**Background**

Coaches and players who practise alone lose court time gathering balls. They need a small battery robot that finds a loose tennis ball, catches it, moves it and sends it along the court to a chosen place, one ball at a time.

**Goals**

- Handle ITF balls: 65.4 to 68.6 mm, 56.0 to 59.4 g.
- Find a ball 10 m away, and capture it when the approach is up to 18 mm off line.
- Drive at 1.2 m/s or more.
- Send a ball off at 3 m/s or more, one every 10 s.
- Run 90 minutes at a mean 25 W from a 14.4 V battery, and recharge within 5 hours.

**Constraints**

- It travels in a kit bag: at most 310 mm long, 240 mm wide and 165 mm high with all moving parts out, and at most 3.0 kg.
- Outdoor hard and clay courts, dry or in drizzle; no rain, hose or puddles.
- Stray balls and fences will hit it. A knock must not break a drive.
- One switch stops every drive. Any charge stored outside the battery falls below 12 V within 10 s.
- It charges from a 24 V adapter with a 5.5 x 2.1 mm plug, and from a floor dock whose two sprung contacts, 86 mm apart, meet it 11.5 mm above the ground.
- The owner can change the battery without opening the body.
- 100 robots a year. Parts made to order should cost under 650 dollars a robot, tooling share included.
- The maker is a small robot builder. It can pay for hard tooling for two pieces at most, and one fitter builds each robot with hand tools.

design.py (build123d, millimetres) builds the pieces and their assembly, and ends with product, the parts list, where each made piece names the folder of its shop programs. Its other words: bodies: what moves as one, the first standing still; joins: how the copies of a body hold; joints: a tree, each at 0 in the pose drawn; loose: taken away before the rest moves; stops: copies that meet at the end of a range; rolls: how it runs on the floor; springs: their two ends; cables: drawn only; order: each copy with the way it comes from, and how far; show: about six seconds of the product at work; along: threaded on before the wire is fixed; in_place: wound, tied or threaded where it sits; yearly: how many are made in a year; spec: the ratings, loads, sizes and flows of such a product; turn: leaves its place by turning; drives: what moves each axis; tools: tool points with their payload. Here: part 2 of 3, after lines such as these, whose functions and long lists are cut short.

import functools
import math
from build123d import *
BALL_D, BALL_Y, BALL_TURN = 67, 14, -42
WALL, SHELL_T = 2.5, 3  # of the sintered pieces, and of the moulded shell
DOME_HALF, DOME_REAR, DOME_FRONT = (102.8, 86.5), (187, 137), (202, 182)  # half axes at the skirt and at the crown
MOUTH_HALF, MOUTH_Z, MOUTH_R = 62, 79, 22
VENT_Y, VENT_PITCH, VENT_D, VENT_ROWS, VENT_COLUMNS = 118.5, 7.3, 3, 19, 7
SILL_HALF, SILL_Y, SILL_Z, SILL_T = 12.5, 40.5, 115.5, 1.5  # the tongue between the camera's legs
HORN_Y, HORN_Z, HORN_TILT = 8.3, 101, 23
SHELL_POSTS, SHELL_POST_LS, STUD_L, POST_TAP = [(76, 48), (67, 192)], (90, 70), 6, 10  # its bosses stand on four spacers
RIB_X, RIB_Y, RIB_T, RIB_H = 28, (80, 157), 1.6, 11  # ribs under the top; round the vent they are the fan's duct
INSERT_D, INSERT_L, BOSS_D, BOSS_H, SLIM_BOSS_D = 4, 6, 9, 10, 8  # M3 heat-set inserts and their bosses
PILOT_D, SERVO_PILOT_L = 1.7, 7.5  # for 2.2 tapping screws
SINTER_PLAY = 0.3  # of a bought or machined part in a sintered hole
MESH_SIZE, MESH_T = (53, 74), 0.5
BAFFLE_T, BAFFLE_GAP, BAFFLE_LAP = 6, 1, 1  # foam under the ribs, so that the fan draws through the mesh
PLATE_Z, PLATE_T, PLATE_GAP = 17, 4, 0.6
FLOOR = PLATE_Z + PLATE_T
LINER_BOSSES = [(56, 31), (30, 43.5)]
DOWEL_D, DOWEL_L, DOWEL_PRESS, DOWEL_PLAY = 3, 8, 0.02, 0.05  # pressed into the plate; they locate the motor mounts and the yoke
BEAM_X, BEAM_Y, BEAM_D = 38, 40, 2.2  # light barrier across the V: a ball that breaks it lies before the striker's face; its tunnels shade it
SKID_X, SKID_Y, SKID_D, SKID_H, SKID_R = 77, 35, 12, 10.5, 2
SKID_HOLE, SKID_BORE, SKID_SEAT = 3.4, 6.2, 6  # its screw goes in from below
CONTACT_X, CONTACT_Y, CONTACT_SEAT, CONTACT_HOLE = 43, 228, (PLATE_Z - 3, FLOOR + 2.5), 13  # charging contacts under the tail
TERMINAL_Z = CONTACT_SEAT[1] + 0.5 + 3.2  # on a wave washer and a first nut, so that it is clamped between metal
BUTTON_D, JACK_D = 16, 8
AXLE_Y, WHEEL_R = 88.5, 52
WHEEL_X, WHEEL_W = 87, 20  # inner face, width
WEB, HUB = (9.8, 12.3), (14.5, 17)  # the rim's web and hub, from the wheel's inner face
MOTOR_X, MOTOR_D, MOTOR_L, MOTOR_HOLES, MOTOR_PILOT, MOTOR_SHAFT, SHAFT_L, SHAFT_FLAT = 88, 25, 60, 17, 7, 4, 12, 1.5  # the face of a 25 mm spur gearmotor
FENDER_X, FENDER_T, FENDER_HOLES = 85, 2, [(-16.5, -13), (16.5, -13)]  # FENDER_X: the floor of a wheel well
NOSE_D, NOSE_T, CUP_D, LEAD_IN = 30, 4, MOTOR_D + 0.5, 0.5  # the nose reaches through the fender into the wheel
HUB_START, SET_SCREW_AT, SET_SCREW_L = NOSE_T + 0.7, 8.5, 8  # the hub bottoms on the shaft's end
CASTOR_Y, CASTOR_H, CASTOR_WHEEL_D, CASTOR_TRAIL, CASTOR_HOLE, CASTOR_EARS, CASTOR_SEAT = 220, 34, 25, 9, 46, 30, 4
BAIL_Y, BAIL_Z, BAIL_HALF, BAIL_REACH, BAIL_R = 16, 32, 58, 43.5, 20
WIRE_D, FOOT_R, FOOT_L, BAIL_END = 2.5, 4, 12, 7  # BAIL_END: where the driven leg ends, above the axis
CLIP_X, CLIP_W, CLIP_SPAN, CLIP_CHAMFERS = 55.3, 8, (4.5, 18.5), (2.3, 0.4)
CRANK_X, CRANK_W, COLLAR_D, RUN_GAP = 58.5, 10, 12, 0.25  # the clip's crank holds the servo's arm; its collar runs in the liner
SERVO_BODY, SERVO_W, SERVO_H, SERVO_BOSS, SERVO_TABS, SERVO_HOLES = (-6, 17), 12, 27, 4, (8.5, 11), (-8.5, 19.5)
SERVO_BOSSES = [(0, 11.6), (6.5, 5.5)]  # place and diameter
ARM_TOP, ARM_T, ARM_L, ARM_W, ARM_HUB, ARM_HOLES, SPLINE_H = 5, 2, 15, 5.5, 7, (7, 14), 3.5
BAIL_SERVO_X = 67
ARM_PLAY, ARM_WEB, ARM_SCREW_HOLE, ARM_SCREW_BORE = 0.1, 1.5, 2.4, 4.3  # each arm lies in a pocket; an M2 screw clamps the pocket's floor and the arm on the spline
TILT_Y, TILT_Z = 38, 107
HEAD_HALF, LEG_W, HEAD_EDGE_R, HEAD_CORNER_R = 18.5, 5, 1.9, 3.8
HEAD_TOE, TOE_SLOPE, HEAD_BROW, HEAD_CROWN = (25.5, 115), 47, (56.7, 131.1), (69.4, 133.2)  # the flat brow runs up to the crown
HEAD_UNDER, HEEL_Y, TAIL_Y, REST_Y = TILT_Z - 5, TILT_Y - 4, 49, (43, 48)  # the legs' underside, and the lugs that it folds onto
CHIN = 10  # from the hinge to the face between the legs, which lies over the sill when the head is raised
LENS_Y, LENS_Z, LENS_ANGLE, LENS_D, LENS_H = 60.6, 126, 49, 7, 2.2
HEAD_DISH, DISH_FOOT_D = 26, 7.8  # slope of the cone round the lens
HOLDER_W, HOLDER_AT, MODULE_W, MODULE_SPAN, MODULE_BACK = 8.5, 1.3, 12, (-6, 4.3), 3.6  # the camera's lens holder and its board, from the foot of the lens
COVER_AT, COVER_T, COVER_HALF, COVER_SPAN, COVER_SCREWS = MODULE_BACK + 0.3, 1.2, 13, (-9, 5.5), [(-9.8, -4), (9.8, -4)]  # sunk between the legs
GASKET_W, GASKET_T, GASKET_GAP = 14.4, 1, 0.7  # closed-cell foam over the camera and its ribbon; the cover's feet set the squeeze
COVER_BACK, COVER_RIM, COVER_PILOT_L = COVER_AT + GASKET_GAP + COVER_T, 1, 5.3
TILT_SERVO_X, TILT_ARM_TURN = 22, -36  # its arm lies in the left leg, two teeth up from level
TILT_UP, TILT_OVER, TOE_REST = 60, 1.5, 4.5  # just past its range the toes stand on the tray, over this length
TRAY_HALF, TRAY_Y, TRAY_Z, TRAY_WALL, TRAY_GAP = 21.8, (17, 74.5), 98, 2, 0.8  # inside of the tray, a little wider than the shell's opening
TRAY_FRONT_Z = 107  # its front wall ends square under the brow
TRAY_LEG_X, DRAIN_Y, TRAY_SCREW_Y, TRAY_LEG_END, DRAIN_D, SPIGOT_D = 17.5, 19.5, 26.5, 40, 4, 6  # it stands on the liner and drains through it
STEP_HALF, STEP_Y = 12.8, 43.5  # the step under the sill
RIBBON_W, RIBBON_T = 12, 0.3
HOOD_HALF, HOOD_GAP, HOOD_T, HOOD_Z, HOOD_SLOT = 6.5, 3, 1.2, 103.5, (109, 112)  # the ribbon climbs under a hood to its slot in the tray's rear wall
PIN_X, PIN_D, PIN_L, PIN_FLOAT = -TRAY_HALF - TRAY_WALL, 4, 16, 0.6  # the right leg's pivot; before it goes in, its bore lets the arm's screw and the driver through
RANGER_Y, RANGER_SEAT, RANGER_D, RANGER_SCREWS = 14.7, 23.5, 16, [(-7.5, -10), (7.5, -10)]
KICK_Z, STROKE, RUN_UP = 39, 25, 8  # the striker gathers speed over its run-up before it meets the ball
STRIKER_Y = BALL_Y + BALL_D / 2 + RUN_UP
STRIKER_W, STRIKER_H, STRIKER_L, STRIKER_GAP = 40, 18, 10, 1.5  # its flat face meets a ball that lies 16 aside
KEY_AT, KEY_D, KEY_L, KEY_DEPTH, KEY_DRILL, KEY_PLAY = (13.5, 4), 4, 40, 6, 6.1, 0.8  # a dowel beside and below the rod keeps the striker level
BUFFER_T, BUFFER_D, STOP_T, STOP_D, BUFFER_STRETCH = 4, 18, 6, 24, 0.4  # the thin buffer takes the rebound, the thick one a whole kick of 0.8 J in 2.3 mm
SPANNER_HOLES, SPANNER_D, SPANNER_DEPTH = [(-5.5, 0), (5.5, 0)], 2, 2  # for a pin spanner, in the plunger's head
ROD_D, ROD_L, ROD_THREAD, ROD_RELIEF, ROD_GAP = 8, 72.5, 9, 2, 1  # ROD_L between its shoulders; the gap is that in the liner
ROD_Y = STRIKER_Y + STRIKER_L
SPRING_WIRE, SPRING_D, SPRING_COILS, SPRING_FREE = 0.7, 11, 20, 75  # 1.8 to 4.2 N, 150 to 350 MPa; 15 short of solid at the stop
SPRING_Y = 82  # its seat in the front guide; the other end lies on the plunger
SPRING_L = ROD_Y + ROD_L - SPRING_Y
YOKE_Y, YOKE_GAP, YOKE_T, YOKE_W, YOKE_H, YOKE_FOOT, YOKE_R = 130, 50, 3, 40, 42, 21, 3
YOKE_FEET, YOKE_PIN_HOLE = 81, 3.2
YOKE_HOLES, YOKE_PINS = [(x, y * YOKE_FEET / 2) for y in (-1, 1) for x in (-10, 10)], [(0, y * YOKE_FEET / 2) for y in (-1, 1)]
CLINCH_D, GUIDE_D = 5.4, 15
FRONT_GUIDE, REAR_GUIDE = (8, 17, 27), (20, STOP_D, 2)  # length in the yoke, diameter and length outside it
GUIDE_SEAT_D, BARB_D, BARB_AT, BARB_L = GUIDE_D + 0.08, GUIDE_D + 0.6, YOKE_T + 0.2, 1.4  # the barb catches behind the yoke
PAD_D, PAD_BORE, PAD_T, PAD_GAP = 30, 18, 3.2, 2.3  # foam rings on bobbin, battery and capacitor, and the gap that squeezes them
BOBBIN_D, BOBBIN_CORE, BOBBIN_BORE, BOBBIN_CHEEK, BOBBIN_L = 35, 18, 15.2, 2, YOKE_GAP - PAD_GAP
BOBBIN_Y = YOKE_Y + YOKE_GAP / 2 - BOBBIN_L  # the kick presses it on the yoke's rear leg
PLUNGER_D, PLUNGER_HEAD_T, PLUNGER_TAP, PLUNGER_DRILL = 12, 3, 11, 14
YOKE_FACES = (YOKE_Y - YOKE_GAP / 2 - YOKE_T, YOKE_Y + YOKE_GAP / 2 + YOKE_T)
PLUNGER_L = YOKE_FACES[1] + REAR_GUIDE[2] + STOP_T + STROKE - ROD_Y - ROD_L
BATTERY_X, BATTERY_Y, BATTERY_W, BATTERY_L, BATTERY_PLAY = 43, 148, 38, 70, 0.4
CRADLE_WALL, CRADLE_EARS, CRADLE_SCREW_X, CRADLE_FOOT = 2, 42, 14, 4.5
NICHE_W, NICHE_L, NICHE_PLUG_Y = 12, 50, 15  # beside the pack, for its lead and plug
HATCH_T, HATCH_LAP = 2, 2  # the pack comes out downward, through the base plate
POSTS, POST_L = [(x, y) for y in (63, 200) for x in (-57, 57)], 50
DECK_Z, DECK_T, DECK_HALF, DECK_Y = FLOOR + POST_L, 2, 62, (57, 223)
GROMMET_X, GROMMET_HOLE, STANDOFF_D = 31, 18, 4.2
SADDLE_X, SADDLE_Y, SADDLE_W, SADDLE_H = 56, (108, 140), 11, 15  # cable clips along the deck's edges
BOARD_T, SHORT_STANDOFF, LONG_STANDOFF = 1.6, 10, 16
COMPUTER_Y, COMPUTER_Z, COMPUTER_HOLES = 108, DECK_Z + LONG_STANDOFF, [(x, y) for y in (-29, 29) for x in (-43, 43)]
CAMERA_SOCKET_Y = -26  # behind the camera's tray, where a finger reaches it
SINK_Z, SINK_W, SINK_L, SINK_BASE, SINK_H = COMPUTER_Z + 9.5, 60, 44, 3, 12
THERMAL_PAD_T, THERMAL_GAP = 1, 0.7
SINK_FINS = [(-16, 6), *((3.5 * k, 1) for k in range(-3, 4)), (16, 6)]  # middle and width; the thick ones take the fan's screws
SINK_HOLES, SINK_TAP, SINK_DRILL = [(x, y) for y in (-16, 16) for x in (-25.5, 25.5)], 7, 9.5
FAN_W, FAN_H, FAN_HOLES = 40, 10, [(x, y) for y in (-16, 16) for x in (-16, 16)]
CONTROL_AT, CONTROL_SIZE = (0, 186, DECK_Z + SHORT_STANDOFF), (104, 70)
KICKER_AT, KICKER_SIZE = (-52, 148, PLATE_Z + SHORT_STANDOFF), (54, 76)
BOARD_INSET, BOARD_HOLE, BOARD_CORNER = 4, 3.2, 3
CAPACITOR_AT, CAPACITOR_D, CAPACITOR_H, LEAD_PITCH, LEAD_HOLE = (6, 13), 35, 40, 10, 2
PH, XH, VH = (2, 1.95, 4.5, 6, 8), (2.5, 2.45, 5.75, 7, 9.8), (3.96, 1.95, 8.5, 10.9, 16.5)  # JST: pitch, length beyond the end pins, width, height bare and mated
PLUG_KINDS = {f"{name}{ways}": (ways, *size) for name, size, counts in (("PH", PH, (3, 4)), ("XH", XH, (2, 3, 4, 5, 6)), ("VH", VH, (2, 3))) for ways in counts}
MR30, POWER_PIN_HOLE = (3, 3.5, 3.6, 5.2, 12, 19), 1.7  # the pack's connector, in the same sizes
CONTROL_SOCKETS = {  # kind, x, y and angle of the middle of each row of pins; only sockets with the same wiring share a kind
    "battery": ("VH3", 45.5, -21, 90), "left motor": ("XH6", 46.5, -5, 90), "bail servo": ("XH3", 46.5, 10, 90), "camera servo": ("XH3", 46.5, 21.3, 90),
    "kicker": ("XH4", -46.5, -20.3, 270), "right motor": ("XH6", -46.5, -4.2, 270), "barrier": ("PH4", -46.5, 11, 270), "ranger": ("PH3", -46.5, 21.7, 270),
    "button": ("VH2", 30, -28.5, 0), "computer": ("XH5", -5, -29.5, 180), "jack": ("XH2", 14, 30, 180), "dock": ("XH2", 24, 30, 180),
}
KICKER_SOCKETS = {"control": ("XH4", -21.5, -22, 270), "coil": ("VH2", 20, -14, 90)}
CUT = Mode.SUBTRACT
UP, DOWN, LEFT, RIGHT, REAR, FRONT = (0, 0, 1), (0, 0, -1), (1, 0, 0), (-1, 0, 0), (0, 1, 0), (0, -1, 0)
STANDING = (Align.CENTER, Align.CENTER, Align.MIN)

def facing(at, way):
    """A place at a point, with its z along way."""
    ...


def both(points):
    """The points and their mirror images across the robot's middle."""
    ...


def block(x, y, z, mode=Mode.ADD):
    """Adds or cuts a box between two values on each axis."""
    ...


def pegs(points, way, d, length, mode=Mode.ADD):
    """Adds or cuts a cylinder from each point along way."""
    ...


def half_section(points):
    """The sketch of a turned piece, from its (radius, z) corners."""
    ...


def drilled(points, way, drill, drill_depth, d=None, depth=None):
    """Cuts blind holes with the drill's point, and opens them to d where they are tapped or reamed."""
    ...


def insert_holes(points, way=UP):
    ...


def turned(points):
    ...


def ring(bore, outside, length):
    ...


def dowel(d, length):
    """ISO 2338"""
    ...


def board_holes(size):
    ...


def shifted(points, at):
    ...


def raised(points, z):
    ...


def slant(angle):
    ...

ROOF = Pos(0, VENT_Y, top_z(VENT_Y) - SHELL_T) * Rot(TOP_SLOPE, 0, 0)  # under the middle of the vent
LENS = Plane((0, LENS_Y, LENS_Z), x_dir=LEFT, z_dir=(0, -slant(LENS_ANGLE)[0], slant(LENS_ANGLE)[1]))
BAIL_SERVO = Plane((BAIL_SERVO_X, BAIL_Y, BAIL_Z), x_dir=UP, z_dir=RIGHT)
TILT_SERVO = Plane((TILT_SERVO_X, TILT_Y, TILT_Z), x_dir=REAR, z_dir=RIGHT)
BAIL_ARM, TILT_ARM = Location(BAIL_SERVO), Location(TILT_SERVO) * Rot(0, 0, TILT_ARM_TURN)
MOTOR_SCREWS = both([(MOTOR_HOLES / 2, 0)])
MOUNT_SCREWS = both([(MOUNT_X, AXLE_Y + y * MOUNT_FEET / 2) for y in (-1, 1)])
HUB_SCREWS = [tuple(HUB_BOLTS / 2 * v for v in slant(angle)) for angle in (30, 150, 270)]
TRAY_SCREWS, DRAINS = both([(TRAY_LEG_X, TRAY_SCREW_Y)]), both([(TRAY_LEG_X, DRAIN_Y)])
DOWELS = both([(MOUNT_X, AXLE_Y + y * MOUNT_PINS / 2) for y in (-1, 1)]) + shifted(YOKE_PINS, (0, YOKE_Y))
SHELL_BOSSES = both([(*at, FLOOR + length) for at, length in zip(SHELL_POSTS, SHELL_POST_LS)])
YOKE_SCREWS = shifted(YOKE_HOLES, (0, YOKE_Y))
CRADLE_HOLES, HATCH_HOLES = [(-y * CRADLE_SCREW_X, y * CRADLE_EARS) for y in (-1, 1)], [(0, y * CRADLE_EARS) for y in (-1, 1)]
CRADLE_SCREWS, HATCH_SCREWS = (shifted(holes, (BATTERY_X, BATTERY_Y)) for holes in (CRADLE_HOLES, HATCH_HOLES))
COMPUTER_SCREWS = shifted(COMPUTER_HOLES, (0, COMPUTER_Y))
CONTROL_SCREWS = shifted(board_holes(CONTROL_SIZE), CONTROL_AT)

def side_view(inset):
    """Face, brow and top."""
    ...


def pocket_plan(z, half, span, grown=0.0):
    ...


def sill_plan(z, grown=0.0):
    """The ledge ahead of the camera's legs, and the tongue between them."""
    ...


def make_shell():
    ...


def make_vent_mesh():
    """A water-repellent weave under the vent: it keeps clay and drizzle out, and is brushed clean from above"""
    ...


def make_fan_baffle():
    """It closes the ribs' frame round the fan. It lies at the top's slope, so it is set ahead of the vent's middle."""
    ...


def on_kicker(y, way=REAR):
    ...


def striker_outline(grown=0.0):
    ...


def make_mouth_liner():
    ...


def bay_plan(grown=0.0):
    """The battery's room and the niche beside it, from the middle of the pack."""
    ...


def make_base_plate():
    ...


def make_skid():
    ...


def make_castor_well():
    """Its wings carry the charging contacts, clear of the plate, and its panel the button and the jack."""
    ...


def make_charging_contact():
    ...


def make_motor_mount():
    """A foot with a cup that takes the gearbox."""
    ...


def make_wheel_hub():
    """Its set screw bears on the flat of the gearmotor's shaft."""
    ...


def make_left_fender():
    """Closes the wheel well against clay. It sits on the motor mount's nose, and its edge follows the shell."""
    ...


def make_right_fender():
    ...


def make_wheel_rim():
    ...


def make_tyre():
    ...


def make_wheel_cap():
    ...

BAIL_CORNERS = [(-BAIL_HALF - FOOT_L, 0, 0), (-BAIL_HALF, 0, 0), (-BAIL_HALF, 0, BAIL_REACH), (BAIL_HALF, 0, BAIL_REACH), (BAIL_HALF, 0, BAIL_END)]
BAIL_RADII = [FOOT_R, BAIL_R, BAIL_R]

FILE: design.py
def make_bail():
    with BuildPart() as bail:
        with BuildLine() as path:
            FilletPolyline(*BAIL_CORNERS, radius=BAIL_RADII)
        with BuildSketch(Plane.YZ.offset(-BAIL_HALF - FOOT_L)):
            Circle(WIRE_D / 2)
        sweep(path=path.wire())
    return bail.part


def arm_seat():
    """The pocket for a servo's arm and the hole for its screw, in the arm's frame"""
    with BuildPart() as seat:
        with BuildSketch(Plane.XY.offset(ARM_TOP)):
            SlotCenterPoint((ARM_L / 2, 0), (ARM_L + SINTER_PLAY, 0), ARM_W + ARM_PLAY)
            Circle((ARM_HUB + SINTER_PLAY) / 2)
        extrude(amount=-ARM_TOP)
        pegs([(0, 0, ARM_TOP)], UP, ARM_SCREW_HOLE, ARM_WEB)
        pegs([(0, 0, ARM_TOP + ARM_WEB)], UP, ARM_SCREW_BORE, LEG_W)
    return seat.part


def make_bail_clip():
    """A crank on the servo's arm. Its collar runs in the liner, and takes knocks off the servo's shaft."""
    with BuildPart() as clip:
        block((CLIP_X, CRANK_X), (-CLIP_W / 2, CLIP_W / 2), CLIP_SPAN)
        for z, size in zip(CLIP_SPAN, CLIP_CHAMFERS):
            chamfer(clip.edges().sort_by_distance((CLIP_X, 0, z))[0], size)
        with BuildSketch(Plane((CRANK_X, 0, 0), x_dir=UP, z_dir=LEFT)):
            SlotCenterPoint((ARM_L / 2, 0), (ARM_L, 0), CRANK_W)
        extrude(amount=BAIL_SERVO_X - ARM_TOP + ARM_T - CRANK_X)
        pegs([(CRANK_X, 0, 0)], LEFT, COLLAR_D, BAIL_SERVO_X - RUN_GAP - CRANK_X)
        add(Pos(0, -BAIL_Y, -BAIL_Z) * BAIL_ARM * arm_seat(), mode=CUT)
        pegs([(BAIL_HALF, 0, BAIL_END)], UP, WIRE_D + SINTER_PLAY, CLIP_SPAN[1], CUT)
    return clip.part


# ---------------------------------------------------------------- camera head

def make_camera_head():
    inner, (crown_y, crown_z) = HEAD_HALF - LEG_W, HEAD_CROWN
    nape = tuple(LENS.from_local_coords((0, COVER_SPAN[1] + SINTER_PLAY + COVER_RIM, -COVER_BACK)))[1:]
    ahead = (20, crown_z + (20 - crown_y) * (crown_z - HEAD_BROW[1]) / (crown_y - HEAD_BROW[0]))  # on the flat of the brow
    chin = Plane((0, TILT_Y, TILT_Z), x_dir=LEFT, z_dir=(0, *slant(TILT_UP + TILT_OVER)[::-1])).offset(CHIN)
    with BuildPart() as head:
        with BuildSketch(Plane.YZ):
            Polygon(ahead, (ahead[0], HEAD_UNDER), (TAIL_Y, HEAD_UNDER), nape, HEAD_CROWN, align=None)
        extrude(amount=HEAD_HALF, both=True)
        fillet([e for e in head.edges() if abs(e.center().X) > inner and e.center().Y > crown_y - 1], HEAD_CORNER_R)

        # the dish round the lens, and the gap between the legs
        with Locations(LENS):
            Cone(DISH_FOOT_D / 2, DISH_FOOT_D / 2 + 35 / math.tan(math.radians(HEAD_DISH)), 35, rotation=(0, 0, 90), align=STANDING, mode=CUT)
        with Locations(chin):
            Box(2 * inner, 100, 50, align=(Align.CENTER, Align.CENTER, Align.MAX), mode=CUT)
        for x in (HEAD_HALF, inner):
            flank = [e for e in head.edges() if abs(abs(e.center().X) - x) < 0.01]
            fillet([e for e in flank if e.geom_type == GeomType.HYPERBOLA or e.center().Z > HEAD_BROW[1]], HEAD_EDGE_R)

        # the pointed toes
        with BuildSketch(Plane.YZ):
            instep = tuple(at + 12 * way for at, way in zip(HEAD_TOE, slant(TOE_SLOPE)))
            Polygon((0, HEAD_UNDER), (HEEL_Y, HEAD_UNDER), HEAD_TOE, instep, (0, instep[1]), align=None)
        extrude(amount=HEAD_HALF, both=True, mode=CUT)

        # the back is hollow between the legs; room for the camera and its ribbon
        with BuildSketch(LENS.offset(-COVER_AT)):
            with Locations((0, COVER_SPAN[1] + SINTER_PLAY)):
                Rectangle(2 * inner, 40, align=(Align.CENTER, Align.MAX))
        extrude(amount=-10, mode=CUT)
        with BuildSketch(LENS.offset(-COVER_AT)):
            with Locations((0, sum(MODULE_SPAN) / 2)):
                Rectangle(MODULE_W + 0.4, MODULE_SPAN[1] - MODULE_SPAN[0] + 0.4)
        extrude(amount=COVER_AT - MODULE_BACK + 1, mode=CUT)
        with BuildSketch(LENS.offset(-COVER_AT)):
            with Locations((0, COVER_SPAN[0])):
                Rectangle(MODULE_W + 0.4, RIBBON_W)
        extrude(amount=RIBBON_T, mode=CUT)
        with BuildSketch(LENS.offset(-COVER_AT)):
            Rectangle(HOLDER_W + 0.5, HOLDER_W + 0.5)
        extrude(amount=COVER_AT - HOLDER_AT + 0.2, mode=CUT)
        pegs([LENS.origin], -LENS.z_dir, DISH_FOOT_D, HOLDER_AT, CUT)
        pegs([LENS.from_local_coords((x, t, -COVER_AT)) for x, t in COVER_SCREWS], LENS.z_dir, PILOT_D, COVER_PILOT_L, CUT)

        # the right leg runs on a pin, the left one takes the servo's arm
        pegs([(-inner, TILT_Y, TILT_Z)], RIGHT, SLIM_BOSS_D, TRAY_HALF - PIN_FLOAT - inner)
        chamfer(head.edges().filter_by(GeomType.CIRCLE).sort_by(Axis.X)[0], LEAD_IN)
        pegs([(PIN_X, TILT_Y, TILT_Z)], LEFT, PIN_D + SINTER_PLAY, PIN_L, CUT)
        add(TILT_ARM * arm_seat(), mode=CUT)
    return head.part


def make_camera_cover():
    with BuildPart() as cover:
        with BuildSketch():
            with Locations((0, sum(COVER_SPAN) / 2)):
                RectangleRounded(2 * COVER_HALF, COVER_SPAN[1] - COVER_SPAN[0], 3)
            with Locations(*COVER_SCREWS):
                Circle(1.2, mode=CUT)
        extrude(amount=COVER_T + GASKET_GAP)
        block((-GASKET_W / 2, GASKET_W / 2), COVER_SPAN, (COVER_T, COVER_T + GASKET_GAP), CUT)
    return cover.part


def make_camera_gasket():
    with BuildPart() as gasket:
        with BuildSketch():
            RectangleRounded(GASKET_W, COVER_SPAN[1] - COVER_SPAN[0], 1)
        extrude(amount=GASKET_T)
    return gasket.part


def toe_rest():
    """The side view of the pad on which a toe of the raised head stands."""
    hinge = Axis((TILT_Y, TILT_Z, 0), UP)
    toe, heel = (Vertex(*at, 0).rotate(hinge, TILT_UP + TILT_OVER).center() for at in (HEAD_TOE, (HEEL_Y, HEAD_UNDER)))
    end = toe + (heel - toe).normalized() * TOE_REST
    with BuildSketch(Plane.YZ) as side:
        Polygon((toe.X, TRAY_Z), (end.X, TRAY_Z), end, toe, align=None)
    return side.sketch


def make_camera_tray():
    """The camera's pocket, which stands on the liner under the shell's opening and carries the servo and the ranger."""
    face, wall, step = TILT_SERVO_X + SERVO_TABS[0], TRAY_HALF + TRAY_WALL, STEP_HALF
    bottom, foot, under_sill = TRAY_Z - TRAY_WALL, MOUTH_Z + WALL, SILL_Z - SILL_T - TRAY_GAP
    with BuildPart() as tray:
        extrude(pocket_plan(bottom, TRAY_HALF, TRAY_Y, TRAY_WALL), amount=40)
        block((-step, step), (RANGER_Y, RANGER_SEAT), (HORN_Z - 14, under_sill))
        block((wall, face), (TILT_Y + SERVO_HOLES[0] - 3, TILT_Y + SERVO_HOLES[1] + 3), (TILT_Z - SERVO_W / 2 - 3, TILT_Z + SERVO_W / 2 + 3))
        extrude(pocket_plan(TRAY_Z, TRAY_HALF, TRAY_Y), amount=40, mode=CUT)
        for side in (1, -1):
            block((side * step, side * wall), (0, TRAY_Y[0]), (TRAY_FRONT_Z, SILL_Z), CUT)
        with BuildSketch(Plane.YZ) as section:
            with Locations((TRAY_Y[0], TRAY_Z)):
                Rectangle(STEP_Y - TRAY_Y[0], under_sill - TRAY_Z, align=Align.MIN)
            fillet(section.vertices().group_by(Axis.Y)[-1].sort_by(Axis.X)[-1], 3)
        extrude(amount=step, both=True)
        extrude(side_view(SHELL_T + TRAY_GAP), amount=DOME_HALF[0], both=True, mode=Mode.INTERSECT)
        for side in (1, -1):  # lugs and pads end with the head's legs, and leave a gutter along each wall to the drains
            block((side * step, side * HEAD_HALF), REST_Y, (TRAY_Z, HEAD_UNDER - SINTER_PLAY))
            extrude(Pos(side * step, 0, 0) * toe_rest(), amount=HEAD_HALF - step, dir=(side, 0, 0))

        # the ribbon's hood and slot
        back = TRAY_Y[1]
        front, eave = back - HOOD_GAP - HOOD_T, HOOD_SLOT[1] + HOOD_T
        with BuildSketch(Plane.YZ):
            Polygon((front, HOOD_Z), (back, HOOD_Z), (back, eave + TRAY_WALL), (front, eave), align=None)
        extrude(amount=HOOD_HALF + HOOD_T, both=True)
        block((-HOOD_HALF, HOOD_HALF), (back - HOOD_GAP, back), (HOOD_Z, HOOD_SLOT[1]), CUT)
        block((-HOOD_HALF, HOOD_HALF), (back, back + TRAY_WALL), HOOD_SLOT, CUT)

        # legs and the drains' spigots
        with BuildSketch(Plane.XY.offset(foot)):
            with Locations(*both([(TRAY_LEG_X, (DRAIN_Y + TRAY_LEG_END) / 2)])):
                SlotCenterToCenter(TRAY_LEG_END - DRAIN_Y, SLIM_BOSS_D, rotation=90)
        extrude(amount=bottom - foot)
        pegs(raised(DRAINS, MOUTH_Z), UP, SPIGOT_D, WALL)

        # room for the shell's sill; seats for the ranger, the pin and the servo
        extrude(sill_plan(under_sill, TRAY_GAP), amount=10, mode=CUT)
        block((2 - step, step - 2), (RANGER_SEAT, STEP_Y - WALL), (bottom, under_sill - 1.7), CUT)
        pegs([(0, RANGER_Y, HORN_Z)], REAR, RANGER_D + 0.6, 10, CUT)
        pegs([(x, RANGER_SEAT, HORN_Z + z) for x, z in RANGER_SCREWS], FRONT, PILOT_D, 6, CUT)
        pegs([(PIN_X, TILT_Y, TILT_Z)], LEFT, PIN_D + SINTER_PLAY, step - PIN_X, CUT)
        for at, d in SERVO_BOSSES:
            pegs([(TRAY_HALF, TILT_Y + at, TILT_Z)], LEFT, d + 1, TRAY_WALL, CUT)
        block((wall, face), (TILT_Y + SERVO_BODY[0] - 0.3, TILT_Y + SERVO_BODY[1] + 0.3), (TILT_Z - SERVO_W / 2 - 0.3, TILT_Z + SERVO_W / 2 + 0.3), CUT)
        pegs([(face, TILT_Y + at, TILT_Z) for at in SERVO_HOLES], RIGHT, PILOT_D, SERVO_PILOT_L, CUT)
        pegs(raised(DRAINS, MOUTH_Z), UP, DRAIN_D, TRAY_Z - MOUTH_Z, CUT)
        insert_holes(raised(TRAY_SCREWS, foot))
    return tray.part


# ---------------------------------------------------------------- kicker

def make_yoke():
    half, foot = YOKE_GAP / 2 + YOKE_T / 2, YOKE_GAP / 2 + YOKE_T + YOKE_FOOT
    low, high = YOKE_T / 2, YOKE_H - YOKE_T / 2
    with BuildPart() as yoke:
        with BuildSketch(Plane.YZ):
            with BuildLine():
                FilletPolyline((-foot, low), (-half, low), (-half, high), (half, high), (half, low), (foot, low), radius=YOKE_R + YOKE_T / 2)
            trace(line_width=YOKE_T)
        extrude(amount=YOKE_W / 2, both=True)
        pegs([(0, -foot, KICK_Z - FLOOR)], REAR, GUIDE_D, 2 * foot, CUT)
        pegs(raised(YOKE_HOLES, 0), UP, CLINCH_D, YOKE_T, CUT)
        pegs(raised(YOKE_PINS, 0), UP, YOKE_PIN_HOLE, YOKE_T, CUT)
    return yoke.part


BOBBIN_RECESS = [(BARB_D / 2 + 0.2, BOBBIN_L), (BARB_D / 2 + 0.2, BOBBIN_L - BARB_L - 0.4), (BOBBIN_BORE / 2, BOBBIN_L - BARB_L - 0.4)]  # for the rear guide's barb


def make_bobbin():
    with BuildPart() as bobbin:
        Cylinder(BOBBIN_CORE / 2, BOBBIN_L, align=STANDING)
        pegs([(0, 0, 0), (0, 0, BOBBIN_L - BOBBIN_CHEEK)], UP, BOBBIN_D, BOBBIN_CHEEK)
        revolve(half_section([(0, 0), (0, BOBBIN_L), *BOBBIN_RECESS, (BOBBIN_BORE / 2, 0)]), Axis.Z, mode=CUT)
    return bobbin.part


def guide_outside(length, flange_d, flange_l):
    """Nose, barb and flange; the seat is sunk between the last two."""
    nose = GUIDE_D / 2 - 0.02
    return [(nose - 0.4, length), (nose, length - 1), (nose, BARB_AT + BARB_L), (BARB_D / 2, BARB_AT + 0.3), (BARB_D / 2, 0), (flange_d / 2, 0), (flange_d / 2, -flange_l)]


def guide(sizes, bore):
    outside = guide_outside(*sizes)
    with BuildPart() as bush:
        revolve(half_section([(bore / 2, outside[0][1]), *outside, (bore / 2, outside[-1][1])]), Axis.Z)
        add(ring(GUIDE_SEAT_D, sizes[1], BARB_AT), mode=CUT)
    return bush.part


FRONT_BORE, REAR_BORE = ROD_D + 0.2, PLUNGER_D + 0.2
FRONT_HOLLOW = (12.5, YOKE_FACES[0] + FRONT_GUIDE[0] - SPRING_Y)  # diameter and depth of the spring's room


def make_front_guide():
    with BuildPart() as bush:
        add(guide(FRONT_GUIDE, FRONT_BORE))
        pegs([(0, 0, FRONT_GUIDE[0])], DOWN, *FRONT_HOLLOW, CUT)
    return bush.part


def make_rear_guide():
    return guide(REAR_GUIDE, REAR_BORE)


PLUNGER_OUTSIDE = [(PLUNGER_D / 2 - 0.3, 0), (PLUNGER_D / 2, 0.6), (PLUNGER_D / 2, PLUNGER_L), (STOP_D / 2, PLUNGER_L), (STOP_D / 2, PLUNGER_L + PLUNGER_HEAD_T)]


def make_plunger():
    with BuildPart() as plunger:
        revolve(half_section([(0, 0), *PLUNGER_OUTSIDE, (0, PLUNGER_L + PLUNGER_HEAD_T)]), Axis.Z)
        drilled([(0, 0, 0)], UP, 5, PLUNGER_DRILL, 6, PLUNGER_TAP)
        drilled(raised(SPANNER_HOLES, PLUNGER_L + PLUNGER_HEAD_T), DOWN, SPANNER_D, SPANNER_DEPTH)
    return plunger.part


ROD_TIP, RELIEF_D = ROD_L / 2 + ROD_THREAD, 4.6
ROD_END = [(2.3, ROD_TIP), (3, ROD_TIP - 0.7), (3, ROD_L / 2), (ROD_D / 2 - 0.3, ROD_L / 2), (ROD_D / 2, ROD_L / 2 - 0.5)]


def make_push_rod():
    """Both ends are alike, so it goes in either way round."""
    with BuildPart() as rod:
        revolve(half_section([(0, ROD_TIP), *ROD_END, (ROD_D / 2, 0), (0, 0)]), Axis.Z)
        add(Pos(0, 0, ROD_L / 2) * ring(RELIEF_D, ROD_D, ROD_RELIEF), mode=CUT)
        mirror(about=Plane.XY)
    return rod.part


def make_striker():
    with BuildPart() as striker:
        extrude(striker_outline(), amount=STRIKER_L)
        pegs([(0, 0, 0)], UP, 6, STRIKER_L, CUT)
        drilled([(*KEY_AT, STRIKER_L)], DOWN, KEY_D - 0.2, KEY_DRILL, KEY_D - DOWEL_PRESS, KEY_DEPTH)
    return striker.part


def make_striker_buffer():
    return ring(ROD_D - BUFFER_STRETCH, BUFFER_D, BUFFER_T)


def make_plunger_buffer():
    return ring(PLUNGER_D - BUFFER_STRETCH, STOP_D, STOP_T)

def make_return_spring():
    return ring(SPRING_D - 2 * SPRING_WIRE, SPRING_D, SPRING_L)


# ---------------------------------------------------------------- battery cradle, deck and boards

BAY_TOP = PLATE_Z + BATTERY_W + PAD_GAP
PACK_SOCKET = ((BATTERY_W + NICHE_W) / 2 + BATTERY_PLAY, NICHE_PLUG_Y, BAY_TOP)


def make_battery_cradle():
    """A hood whose rim stands in the plate's opening; the pack's socket hangs in the roof of its niche."""
    half, width = (MR30[0] - 1) * MR30[1] / 2 + MR30[2], MR30[3]
    with BuildPart() as cradle:
        extrude(Pos(0, 0, PLATE_Z + SINTER_PLAY) * bay_plan(CRADLE_WALL), amount=BAY_TOP + CRADLE_WALL - PLATE_Z - SINTER_PLAY)
        with BuildSketch(Plane.XY.offset(FLOOR)):
            RectangleRounded(BATTERY_W, 2 * CRADLE_EARS + SLIM_BOSS_D, 4)
            with Locations(*CRADLE_HOLES, *HATCH_HOLES):
                Circle(1.7, mode=CUT)
        extrude(amount=CRADLE_FOOT)
        extrude(Pos(0, 0, PLATE_Z) * bay_plan(), amount=BAY_TOP - PLATE_Z, mode=CUT)
        with Locations(PACK_SOCKET):
            for grown, depth, mode in ((CRADLE_WALL, (-8, 0), Mode.ADD), (SINTER_PLAY / 2, (-8, 0), CUT), (-0.6, (0, CRADLE_WALL), CUT)):
                block((-width / 2 - grown, width / 2 + grown), (-half - grown, half + grown), depth, mode)
        with BuildSketch(Plane.YZ):
            with Locations(*((y, PLATE_Z + BATTERY_W / 2 + 2) for y in (-17, 17))):
                RectangleRounded(24, 24, 5)
        extrude(amount=-BATTERY_W, mode=CUT)
    return cradle.part


def make_battery_hatch():
    with BuildPart() as hatch:
        with BuildSketch():
            add(bay_plan(CRADLE_WALL + HATCH_LAP))
            SlotCenterToCenter(2 * CRADLE_EARS, 12, rotation=90)
            with Locations(*HATCH_HOLES):
                Circle(1.7, mode=CUT)
        extrude(amount=HATCH_T)
    return hatch.part


def make_foam_pad():
    """A ring: it leaves the capacitor's vent free, and lets the front guide through."""
    return ring(PAD_BORE, PAD_D, PAD_T)


def deck_holes():
    """The deck's holes, by diameter."""
    return {3.4: POSTS, GROMMET_HOLE: both([(GROMMET_X, AXLE_Y)]), STANDOFF_D: COMPUTER_SCREWS + CONTROL_SCREWS}


def make_deck():
    with BuildPart() as deck:
        with BuildSketch() as plan:
            side = [(DECK_HALF, DECK_Y[0]), (DECK_HALF, DECK_Y[1] - 16), (DECK_HALF - 8, DECK_Y[1])]
            Polygon(*side, *((-x, y) for x, y in reversed(side)), align=None)
            fillet(plan.vertices(), 4)
            for d, points in deck_holes().items():
                with Locations(*points):
                    Circle(d / 2, mode=CUT)
        extrude(amount=DECK_T)
    return deck.part


def bare_board(size, sockets, capacitors=()):
    """With its fixing holes, and the holes for power pins and snap-in leads."""
    with BuildPart() as board:
        with BuildSketch():
            RectangleRounded(*size, BOARD_CORNER)
            with Locations(*board_holes(size)):
                Circle(BOARD_HOLE / 2, mode=CUT)
            for kind, x, y, angle in sockets.values():
                if kind.startswith("VH"):
                    with Locations(Pos(x, y) * Rot(0, 0, angle)), GridLocations(VH[0], 0, PLUG_KINDS[kind][0], 1):
                        Circle(POWER_PIN_HOLE / 2, mode=CUT)
            for at in capacitors:
                with Locations(*shifted([(0, -LEAD_PITCH / 2), (0, LEAD_PITCH / 2)], at)):
                    Circle(LEAD_HOLE / 2, mode=CUT)
        extrude(amount=BOARD_T)
    return board.part


def make_control_board():
    return bare_board(CONTROL_SIZE, CONTROL_SOCKETS)


def make_kicker_board():
    return bare_board(KICKER_SIZE, KICKER_SOCKETS, [CAPACITOR_AT])


# ---------------------------------------------------------------- bought: standard parts

def hexagon(across_flats, z, length, mode=Mode.ADD):
    """Adds or cuts a hexagon from z upward, or downward if length is negative."""
    with BuildSketch(Plane.XY.offset(z)) as section:
        RegularPolygon(across_flats / 2, 6, major_radius=False)
    extrude(section.sketch, amount=length, mode=mode)


def shank(d, length):
    return [(0, -length), (0.38 * d, -length), (d / 2, 0.12 * d - length)]


def make_button_screw(d, length):
    """ISO 7380"""
    r, h = 0.95 * d, 0.55 * d
    with BuildPart() as screw:
        revolve(half_section([*shank(d, length), (d / 2, 0), (r, 0), (r, 0.15 * h), (0.9 * r, 0.4 * h), (0.7 * r, 0.72 * h), (0.45 * r, h), (0, h)]), Axis.Z)
        hexagon(0.5 * d + 0.5, h, -0.35 * d, CUT)
    return screw.part


def make_countersunk_screw(d, length):
    """ISO 10642"""
    with BuildPart() as screw:
        revolve(half_section([*shank(d, length), (d / 2, -0.62 * d), (1.12 * d, 0), (0, 0)]), Axis.Z)
        hexagon(0.5 * d + 0.5, 0, -0.37 * d, CUT)
    return screw.part


def make_cap_screw(d, length):
    """ISO 4762"""
    with BuildPart() as screw:
        revolve(half_section([*shank(d, length), (d / 2, 0), (0.95 * d, 0), (0.95 * d, d), (0, d)]), Axis.Z)
        hexagon(0.75 * d, d, -d / 2, CUT)
    return screw.part


def make_set_screw(d, length):
    """ISO 4026"""
    with BuildPart() as screw:
        revolve(half_section([*shank(d, length), (d / 2, 0), (0, 0)]), Axis.Z)
        hexagon(d / 2, 0, -d / 2, CUT)
    return screw.part


def make_tapping_screw(d, length):
    r, h = 0.95 * d, 0.8 * d
    with BuildPart() as screw:
        revolve(half_section([(0, -length), (0.1 * d, -length), (d / 2, 0.8 * d - length), (d / 2, 0), (r, 0), (r, 0.55 * h), (0.65 * r, h), (0, h)]), Axis.Z)
        with BuildSketch(Plane.XY.offset(h)):
            Rectangle(d, 0.22 * d)
            Rectangle(0.22 * d, d)
        extrude(amount=-0.6 * h, mode=CUT)
    return screw.part


def make_nut(d, across_flats, height, collar=0.0):
    with BuildPart() as nut:
        hexagon(across_flats, 0, height)
        if collar:
            pegs([(0, 0, height)], UP, 0.94 * across_flats, collar)
        pegs([(0, 0, 0)], UP, d, height + collar, CUT)
    return nut.part


def make_insert():
    return turned([(1.5, 0), (INSERT_D / 2, 0), (INSERT_D / 2, -INSERT_L), (1.5, -INSERT_L)])


def make_clinch_nut():
    return turned([(2, -0.9), (CLINCH_D / 2, -0.9), (CLINCH_D / 2, 0), (3.95, 0), (3.95, 2), (2, 2)])


def make_shell_post(length):
    with BuildPart() as post:
        hexagon(5.5, 0, length)
        pegs([(0, 0, length)], UP, 3, STUD_L)
        pegs([(0, 0, 0)], UP, 3, POST_TAP, CUT)
    return post.part


def make_grommet():
    r = GROMMET_HOLE / 2
    return turned([(r - 2, -1.5), (r + 1.5, -1.5), (r + 1.5, 0), (r, 0), (r, DECK_T), (r + 1.5, DECK_T), (r + 1.5, DECK_T + 1.5), (r - 2, DECK_T + 1.5)])


def make_cable_clip():
    with BuildPart() as clip:
        with BuildSketch(Plane.XZ):
            with Locations((0, SADDLE_H / 2)):
                RectangleRounded(SADDLE_W, SADDLE_H, 2)
                RectangleRounded(SADDLE_W - 2, SADDLE_H - 2, 1, mode=CUT)
            with Locations((0, SADDLE_H)):
                Rectangle(0.6, 4, rotation=45, mode=CUT)
        extrude(amount=1.5, both=True)
        Box(SADDLE_W, SADDLE_W, 1, align=STANDING)
    return clip.part


def make_jack():
    """For a plug of 5.5 x 2.1"""
    return turned([(0, -13), (3.25, -13), (3.25, -8), (JACK_D / 2, -8), (JACK_D / 2, 0), (5, 0), (5, 2), (2.85, 2), (2.85, -9), (1.05, -9), (1.05, 1), (0, 1)])


def make_ring_terminal():
    with BuildPart() as terminal:
        with BuildSketch():
            Circle(4)
            Rectangle(8, 3.6, align=(Align.MIN, Align.CENTER))
            Circle(2.15, mode=CUT)
        extrude(amount=0.8)
        pegs([(7, 0, 1.8)], LEFT, 3.8, 7)
    return terminal.part


def make_socket(ways, pitch, end, w, h, _):
    half = (ways - 1) * pitch / 2 + end
    with BuildPart() as socket:
        block((-half, half), (-w / 2, w / 2), (0, h))
        block((0.8 - half, half - 0.8), (0.8 - w / 2, w / 2 - 0.8), (1.5, h), CUT)
        block((-0.6, 0.6), (0, w / 2), (3, h), CUT)
    return socket.part


def make_plug(ways, pitch, end, w, _, top):
    half = (ways - 1) * pitch / 2 + end - 0.78
    with BuildPart() as plug:
        block((-half, half), (0.8 - w / 2, w / 2 - 0.8), (1.5, top))
        block((-half - 0.6, half + 0.6), (0.8 - w / 2, w / 2 - 0.8), (top - 1, top))
        block((-0.5, 0.5), (0, w / 2), (3.5, top))  # its key
    return plug.part


# ---------------------------------------------------------------- bought: units

def make_gearmotor():
    with BuildPart() as motor:
        pegs([(0, 0, 0)], DOWN, MOTOR_D, 21)  # gearbox
        pegs([(0, 0, -21)], DOWN, MOTOR_D - 0.6, 30)
        pegs([(0, 0, -51)], DOWN, 13, MOTOR_L - 52)  # the encoder's magnet
        pegs([(0, 0, -52.5)], DOWN, MOTOR_D - 1, 1.2)  # and its board
        block((-7, 7), (7, 11), (-53.7, 1 - MOTOR_L))
        pegs([(0, 0, 0)], UP, MOTOR_PILOT - 0.03, 2.5)
        pegs([(0, 0, 2.5)], DOWN, MOTOR_SHAFT + 0.06, 8.5, CUT)
        pegs(raised(MOTOR_SCREWS, 0), DOWN, 3, 6, CUT)
    return motor.part


def make_gearmotor_shaft():
    with BuildPart() as shaft:
        pegs([(0, 0, -6)], UP, MOTOR_SHAFT - 0.02, SHAFT_L + 6)
        chamfer(shaft.edges().group_by(Axis.Z)[-1], 0.6)
        block((-2, 2), (SHAFT_FLAT, 2), (4, SHAFT_L), CUT)
    return shaft.part


def spline(z, length, mode=Mode.ADD):
    """Adds or cuts a servo's 20-tooth spline, 4.8 across."""
    with BuildSketch(Plane.XY.offset(z)) as section:
        Polygon(*(tuple((2.15, 2.4)[k % 2] * v for v in slant(9 * k)) for k in range(40)), align=None)
    extrude(section.sketch, amount=length, mode=mode)


def make_servo():
    with BuildPart() as servo:
        block(SERVO_BODY, (-SERVO_W / 2, SERVO_W / 2), (-SERVO_H, -SERVO_BOSS))
        fillet(servo.edges().filter_by(Axis.Z), 1)
        block((SERVO_HOLES[0] - 2, SERVO_HOLES[1] + 2), (-SERVO_W / 2, SERVO_W / 2), (-SERVO_TABS[1], -SERVO_TABS[0]))
        for at, d in SERVO_BOSSES:
            pegs([(at, 0, 0)], DOWN, d, SERVO_BOSS)
        pegs([(at, 0, -SERVO_TABS[0]) for at in SERVO_HOLES], DOWN, 2.4, 3, CUT)
        pegs([(0, 0, 0)], DOWN, 5.06, 6, CUT)
    return servo.part


def make_servo_output():
    with BuildPart() as output:
        pegs([(0, 0, 0)], DOWN, 5, 6)
        spline(0, SPLINE_H)
        pegs([(0, 0, SPLINE_H)], DOWN, 2, 5, CUT)
    return output.part


def make_servo_arm():
    with BuildPart() as arm:
        with BuildSketch(Plane.XY.offset(ARM_TOP)):
            SlotCenterPoint((ARM_L / 2, 0), (ARM_L, 0), ARM_W)
        extrude(amount=-ARM_T)
        pegs([(0, 0, 0.5)], UP, ARM_HUB, ARM_TOP - 0.5)
        spline(0, SPLINE_H, CUT)
        pegs([(0, 0, 0)], UP, 2.3, ARM_TOP, CUT)
        pegs([(at, 0, 0) for at in ARM_HOLES], UP, 1, ARM_TOP, CUT)
    return arm.part


def make_camera():
    with BuildPart() as camera:
        pegs([(0, 0, -HOLDER_AT)], UP, LENS_D, LENS_H + HOLDER_AT)
        fillet(camera.edges().group_by(Axis.Z)[-1], 0.5)
        pegs([(0, 0, LENS_H)], DOWN, 2, 0.6, CUT)
        block((-HOLDER_W / 2, HOLDER_W / 2), (-HOLDER_W / 2, HOLDER_W / 2), (1 - MODULE_BACK, -HOLDER_AT))
        block((-MODULE_W / 2, MODULE_W / 2), MODULE_SPAN, (-MODULE_BACK, 1 - MODULE_BACK))
    return camera.part


def make_ranger():
    """z points ahead, from its board."""
    front = RANGER_SEAT - RANGER_Y
    with BuildPart() as ranger:
        block((-10.3, 10.3), (-12.8, 9.5), (-BOARD_T, 0))
        block((-4, 4), (-12.5, -8), (-BOARD_T - 3, -BOARD_T))
        pegs([(0, 0, 0)], UP, RANGER_D, front)
        pegs(raised(RANGER_SCREWS, 0), DOWN, 2.4, BOARD_T, CUT)
        with BuildSketch(Plane.XY.offset(front)):  # the grille
            for outer, inner, start in ((7.5, 4.85, 60), (4.55, 2.35, 0), (2.05, 0, 60)):
                Circle(outer)
                if inner:
                    Circle(inner, mode=CUT)
                with PolarLocations((outer + inner) / 2, 3, start):
                    Rectangle(outer - inner + 0.1, 0.3, mode=CUT)
        extrude(amount=-2.5, mode=CUT)
    return ranger.part


def make_barrier_head():
    return turned([(0, -7), (2.5, -7), (2.5, 0), (1.5, 0), (1.5, 3.5), (0.7, 4.6), (0, 4.8)])


def make_castor_stem():
    return turned([(0, -5.5), (4, -5.5), (4, -3), (11, -3), (11, 0), (3, 0), (3, 14), (0, 14)])


def make_castor_fork():
    axle = (CASTOR_TRAIL, CASTOR_WHEEL_D / 2 - CASTOR_H)
    with BuildPart() as fork:
        with BuildSketch(Plane.YZ) as side:
            Polygon((-7, -4), (axle[0] - 4, axle[1] - 3), (axle[0] + 4, axle[1] - 3), (8, -4), align=None)
            fillet(side.vertices().group_by(Axis.Y)[0], 2.5)
        extrude(amount=7.5, both=True)
        block((-6, 6), (-20, 20), (-40, -4), CUT)
        pegs([(0, 0, -3)], DOWN, 22, 2.5)
        pegs([(0, 0, -3)], DOWN, 8.1, 2.5, CUT)
        pegs([(-7, *axle)], LEFT, 4, 14)
    return fork.part


def make_castor_wheel():
    with BuildPart() as wheel:
        Cylinder(CASTOR_WHEEL_D / 2, 11.6)
        fillet(wheel.edges().filter_by(GeomType.CIRCLE), 3)
        Cylinder(2.05, 11.6, mode=CUT)
    return wheel.part


def make_battery():
    with BuildPart() as pack:
        with BuildSketch(Plane.XZ):
            with Locations((0, BATTERY_W / 2)):
                RectangleRounded(BATTERY_W, BATTERY_W, 9.4)
        extrude(amount=BATTERY_L / 2, both=True)
        chamfer(pack.faces().filter_by(Plane.XZ).edges(), 0.8)
    return pack.part


def make_capacitor():
    r = CAPACITOR_D / 2
    return turned([(0, 0), (r - 1, 0), (r, 1), (r, 3), (r - 1, 4), (r, 5), (r, CAPACITOR_H - 1), (r - 1, CAPACITOR_H), (0, CAPACITOR_H)])


def make_computer():
    """A carrier board of 100 x 80 with its processor module."""
    middle, top = VENT_Y - COMPUTER_Y, SINK_Z - COMPUTER_Z
    with BuildPart() as computer:
        with BuildSketch():
            RectangleRounded(100, 80, 3)
            with Locations(*COMPUTER_HOLES):
                Circle(BOARD_HOLE / 2, mode=CUT)
        extrude(amount=BOARD_T)
        block((-35, 35), (middle - 22.5, middle + 22.5), (6, 7.2))  # module
        block((-36, 36), (middle - 27, middle - 21), (BOARD_T, 8))  # its socket
        block((-10, 10), (middle - 10, middle + 10), (7.2, top - THERMAL_GAP))  # processor
        posts = shifted(SINK_HOLES, (0, middle))
        pegs(raised(posts, BOARD_T), UP, 5.5, top - BOARD_T)
        pegs(raised(posts, top), DOWN, 3, 6, CUT)
        block((-10, 10), (CAMERA_SOCKET_Y, CAMERA_SOCKET_Y + 5), (BOARD_T, 4.6))  # camera socket
        for y in (-20, -3):  # USB
            block((-50, -37), (y, y + 14), (BOARD_T, 8.6))
        for x, y in ((-36, 36), (26, 36), (43, 10)):  # serial, supply and fan sockets
            block((x - 4, x + 4), (y - 2.5, y + 2.5), (BOARD_T, 9))
    return computer.part


def make_heat_sink():
    with BuildPart() as sink:
        Box(SINK_W, SINK_L, SINK_BASE, align=STANDING)
        for x, w in SINK_FINS:
            block((x - w / 2, x + w / 2), (-SINK_L / 2, SINK_L / 2), (SINK_BASE, SINK_H))
        pegs(raised(SINK_HOLES, 0), UP, 3.4, SINK_BASE, CUT)
        drilled(raised(FAN_HOLES, SINK_H), DOWN, 2.5, SINK_DRILL, 3, SINK_TAP)
    return sink.part


def make_thermal_pad():
    with BuildPart() as pad:
        Box(20, 20, THERMAL_PAD_T, align=STANDING)
    return pad.part


def make_fan():
    with BuildPart() as fan:
        with BuildSketch():
            RectangleRounded(FAN_W, FAN_W, 4)
            Circle(FAN_W / 2 - 1, mode=CUT)
            Circle(10)
            with Locations(*FAN_HOLES):
                Circle(1.7, mode=CUT)
        extrude(amount=FAN_H)
        with PolarLocations(0, 2, 45, 180):
            Box(FAN_W, 2, 1.2, align=STANDING)
        with PolarLocations(13.8, 7):
            with Locations((0, 0, 5.8)):
                Box(8.2, 8.5, 0.8, rotation=(40, 0, 0))
    return fan.part


def make_antenna():
    with BuildPart() as antenna:
        Box(36, 9, 0.6, align=STANDING)
    return antenna.part


def make_button():
    return turned([(0, -21), (6.5, -21), (6.5, -11), (BUTTON_D / 2, -11), (BUTTON_D / 2, 0), (9, 0), (9, 1), (8.3, 1.6), (6.5, 1.6), (6.5, 1), (6.1, 1), (6.1, 1.8), (0, 2)])


def make_tennis_ball():
    a = BALL_D / 2 / math.sqrt(2)
    corners = [(a, a, 0), (a, -a, 0), (-a, -a, 0), (-a, a, 0)]
    crowns = [(a, 0, a), (0, -a, -a), (-a, 0, a), (0, a, -a)]
    with BuildPart() as ball:
        Sphere(BALL_D / 2, rotation=(20, 35, 10))
        with BuildLine() as seam:
            for k in range(4):
                ThreePointArc(corners[k], crowns[k], corners[(k + 1) % 4])
        with BuildSketch(Plane(corners[0], z_dir=UP, x_dir=(-1, -1, 0))):
            with Locations((-0.5, 0)):
                Circle(1.4)
        sweep(path=seam.wire(), mode=CUT)
    return ball.part


# ---------------------------------------------------------------- places

SIDES = (1, -1)  # left, right


def on_axle(side, x, turn=0):
    """On a wheel's axis, x from the middle, z outward and y up."""
    return Location(Plane((side * x, AXLE_Y, WHEEL_R), x_dir=(0, side, 0), z_dir=(side, 0, 0))) * Rot(0, 0, turn)


def from_below(points):
    return [facing(at, DOWN) for at in raised(points, PLATE_Z)]


def from_above(points, z):
    return [Pos(at) for at in raised(points, z)]


def turned_over(z, x=0, y=0):
    return Pos(x, y, z) * Rot(180, 0, 0)


SOCKETS = {name: (kind, Pos(at) * Pos(x, y, BOARD_T) * Rot(0, 0, angle))
           for at, sockets in ((CONTROL_AT, CONTROL_SOCKETS), (KICKER_AT, KICKER_SOCKETS)) for name, (kind, x, y, angle) in sockets.items()}


def socket_places(kind):
    return [place for k, place in SOCKETS.values() if k == kind]


SERVOS, ARMS = [Location(BAIL_SERVO), Location(TILT_SERVO)], [BAIL_ARM, TILT_ARM]
RANGER = Location(Plane((0, RANGER_SEAT, HORN_Z), x_dir=LEFT, z_dir=FRONT))
CONTACTS = [Location(Plane(at, x_dir=FRONT, z_dir=UP)) for at in both([(CONTACT_X, CONTACT_Y, TERMINAL_Z)])]
CASTOR = Pos(0, CASTOR_Y, CASTOR_H)
CASTOR_AXLE = (0, CASTOR_Y + CASTOR_TRAIL, CASTOR_WHEEL_D / 2)
CAPACITOR = (KICKER_AT[0] + CAPACITOR_AT[0], KICKER_AT[1] + CAPACITOR_AT[1], KICKER_AT[2] + BOARD_T)
CASTOR_SCREWS = both([(CASTOR_EARS, CASTOR_Y)])
INSERTS = {  # the mouths of each piece's inserts
    "Mouth liner-1": raised(both(LINER_BOSSES), FLOOR), "Castor well-1": raised(CASTOR_SCREWS, FLOOR), "Camera tray-1": raised(TRAY_SCREWS, MOUTH_Z + WALL),
    "Shell-1": SHELL_BOSSES,
}
PLATE_SCREWS = both(LINER_BOSSES) + CASTOR_SCREWS + POSTS + both(SHELL_POSTS)
HUB_SEATS = [on_axle(side, WHEEL_X + HUB[1]) * Pos(at) for side in SIDES for at in HUB_SCREWS]
BAY = Pos(BATTERY_X, BATTERY_Y)
PACK_PLUG = BAY * Pos(PACK_SOCKET) * Rot(180, 0, 90)
ANTENNA_AT = (-TRAY_HALF - TRAY_WALL, 51, 119)

if __name__ == "__main__":
    m3x6, m3x8, m3x10, m3x16, m4x10 = (make_button_screw(*size) for size in ((3, 6), (3, 8), (3, 10), (3, 16), (4, 10)))
    tapper, long_tapper, base_nut, stud_washer = make_tapping_screw(2.2, 6.5), make_tapping_screw(2.2, 9.5), make_nut(4, 7, 3.2), ring(4.3, 9, 0.5)
    motor_screw, set_screw, insert, clinch_nut = make_countersunk_screw(3, 8), make_set_screw(3, SET_SCREW_L), make_insert(), make_clinch_nut()
    mount, motor, shaft, hub = make_motor_mount(), make_gearmotor(), make_gearmotor_shaft(), make_wheel_hub()
    plate_dowel, arm_screw = dowel(DOWEL_D, DOWEL_L), make_cap_screw(2, 6)
    front_post, rear_post = (make_shell_post(length) for length in SHELL_POST_LS)
    rim, tyre, cap, wheel_washer, skid = make_wheel_rim(), make_tyre(), make_wheel_cap(), ring(3.2, 7, 0.5), make_skid()
    servo, output, arm, barrier, cable_clip = make_servo(), make_servo_output(), make_servo_arm(), make_barrier_head(), make_cable_clip()
    post, short_standoff, long_standoff = make_nut(3, 5.5, POST_L), ring(3, STANDOFF_D, SHORT_STANDOFF), ring(3, STANDOFF_D, LONG_STANDOFF)
    contact, terminal, contact_nut, pad, grommet = make_charging_contact(), make_ring_terminal(), make_nut(4, 7, 3.2, 1.8), make_foam_pad(), make_grommet()
    socket, plug = ({kind: make(*size) for kind, size in PLUG_KINDS.items()} for make in (make_socket, make_plug))

    assembly = Compound(children=[
        Pos(0, 0, PLATE_Z) * make_base_plate(),  # Base plate-1
        Pos() * make_shell(),  # Shell-1
        *[place * front_post for place in from_above(both(SHELL_POSTS[:1]), FLOOR)],  # Front shell post
        *[place * rear_post for place in from_above(both(SHELL_POSTS[1:]), FLOOR)],  # Rear shell post
        ROOF * Pos(0, 0, -MESH_T) * make_vent_mesh(),  # Vent mesh-1
        ROOF * Pos(0, 0, -RIB_H - BAFFLE_T) * make_fan_baffle(),  # Fan baffle-1
        Pos() * make_mouth_liner(),  # Mouth liner-1
        *[facing(at, DOWN) * insert for mouths in INSERTS.values() for at in mouths],  # Insert
        *[place * plate_dowel for place in from_above(DOWELS, PLATE_Z)],  # Dowel
        *[place * m3x10 for place in from_below(PLATE_SCREWS)],  # Plate screw
        *[place * skid for place in from_below(both([(SKID_X, SKID_Y)]))],  # Skid
        *[place * Pos(0, 0, SKID_SEAT) * m3x10 for place in from_below(both([(SKID_X, SKID_Y)]))],  # Skid screw

        *[on_axle(side, MOTOR_X) * mount for side in SIDES],  # Motor mount
        *[place * m4x10 for place in from_below(MOUNT_SCREWS + YOKE_SCREWS)],  # Mount screw
        *[on_axle(side, MOTOR_X) * motor for side in SIDES],  # Gearmotor
        *[on_axle(side, MOTOR_X) * shaft for side in SIDES],  # Gearmotor shaft
        *[on_axle(side, MOTOR_X + NOSE_T) * Pos(at) * motor_screw for side in SIDES for at in MOTOR_SCREWS],  # Motor screw
        *[on_axle(side, MOTOR_X) * hub for side in SIDES],  # Wheel hub
        *[on_axle(side, MOTOR_X) * facing((0, SHAFT_FLAT + SET_SCREW_L, SET_SCREW_AT), REAR) * set_screw for side in SIDES],  # Set screw
        Pos() * make_left_fender(),  # Left fender-1
        Pos() * make_right_fender(),  # Right fender-1
        *[on_axle(side, FENDER_X) * Pos(at) * m3x8 for side in SIDES for at in FENDER_HOLES],  # Fender screw
        *[on_axle(side, WHEEL_X) * rim for side in SIDES],  # Wheel rim
        *[on_axle(side, WHEEL_X) * tyre for side in SIDES],  # Tyre
        *[place * wheel_washer for place in HUB_SEATS],  # Wheel washer
        *[place * Pos(0, 0, 0.5) * m3x8 for place in HUB_SEATS],  # Wheel screw, thread lock
        *[on_axle(side, WHEEL_X) * cap for side in SIDES],  # Wheel cap

        Pos(0, CASTOR_Y, FLOOR) * make_castor_well(),  # Castor well-1
        CASTOR * make_castor_stem(),  # Castor stem-1
        CASTOR * make_castor_fork(),  # Castor fork-1
        facing(CASTOR_AXLE, LEFT) * make_castor_wheel(),  # Castor wheel-1
        CASTOR * Pos(0, 0, CASTOR_SEAT) * ring(6.4, 12, 1.6),  # Castor washer-1
        CASTOR * Pos(0, 0, CASTOR_SEAT + 1.6) * make_nut(6, 10, 5.2, 1.8),  # Castor nut-1

        Pos(0, BAIL_Y, BAIL_Z) * make_bail(),  # Bail-1
        Pos(0, BAIL_Y, BAIL_Z) * make_bail_clip(),  # Bail clip-1
        *[place * servo for place in SERVOS],  # Servo
        *[place * output for place in ARMS],  # Servo output
        *[place * arm for place in ARMS],  # Servo arm
        *[place * Pos(0, 0, ARM_TOP + ARM_WEB) * arm_screw for place in ARMS],  # Arm screw
        *[place * turned_over(-SERVO_TABS[1], at) * long_tapper for place in SERVOS for at in SERVO_HOLES],  # Servo screw
        facing((BEAM_X, BEAM_Y, BALL_D / 2), RIGHT) * barrier,  # Barrier emitter-1
        facing((-BEAM_X, BEAM_Y, BALL_D / 2), LEFT) * barrier,  # Barrier receiver-1

        Pos() * make_camera_head(),  # Camera head-1
        Location(LENS) * make_camera(),  # Camera-1
        Location(LENS) * Pos(0, 0, -COVER_BACK) * make_camera_cover(),  # Camera cover-1
        Location(LENS) * Pos(0, sum(COVER_SPAN) / 2, COVER_T - COVER_BACK) * make_camera_gasket(),  # Camera gasket-1
        *[Location(LENS) * turned_over(-COVER_BACK, *at) * tapper for at in COVER_SCREWS],  # Cover screw
        facing((PIN_X, TILT_Y, TILT_Z), LEFT) * dowel(PIN_D, PIN_L),  # Camera pin-1
        Pos() * make_camera_tray(),  # Camera tray-1
        *[facing(at, DOWN) * m3x8 for at in raised(TRAY_SCREWS, MOUTH_Z)],  # Tray screw
        RANGER * make_ranger(),  # Ultrasonic ranger-1
        *[RANGER * turned_over(-BOARD_T, *at) * tapper for at in RANGER_SCREWS],  # Ranger screw

        Pos(0, YOKE_Y, FLOOR) * make_yoke(),  # Yoke-1
        *[place * clinch_nut for place in from_above(YOKE_SCREWS, FLOOR + YOKE_T)],  # Clinch nut
        on_kicker(BOBBIN_Y) * make_bobbin(),  # Bobbin-1
        on_kicker(BOBBIN_Y + BOBBIN_CHEEK) * ring(BOBBIN_CORE, BOBBIN_D - 1, BOBBIN_L - 2 * BOBBIN_CHEEK),  # Kicker coil-1
        on_kicker(YOKE_FACES[0]) * make_front_guide(),  # Front guide-1
        on_kicker(YOKE_FACES[1], FRONT) * make_rear_guide(),  # Rear guide-1
        on_kicker(ROD_Y + ROD_L + PLUNGER_L - STOP_T) * make_plunger_buffer(),  # Plunger buffer-1
        on_kicker(ROD_Y + ROD_L) * make_plunger(),  # Plunger-1
        on_kicker(ROD_Y + ROD_L / 2) * make_push_rod(),  # Push rod-1
        on_kicker(SPRING_Y) * make_return_spring(),  # Return spring-1
        on_kicker(ROD_Y) * make_striker_buffer(),  # Striker buffer-1
        on_kicker(STRIKER_Y) * make_striker(),  # Striker-1
        on_kicker(ROD_Y - KEY_DEPTH) * Pos(KEY_AT) * dowel(KEY_D, KEY_L),  # Striker key-1

        BAY * Pos(0, 0, PLATE_Z) * make_battery(),  # Battery-1
        BAY * make_battery_cradle(),  # Battery cradle-1

        *[place * m3x8 for place in from_above(CRADLE_SCREWS, FLOOR + CRADLE_FOOT)],  # Cradle screw
        PACK_PLUG * make_socket(*MR30),  # Pack socket-1
        PACK_PLUG * make_plug(*MR30),  # Pack plug-1
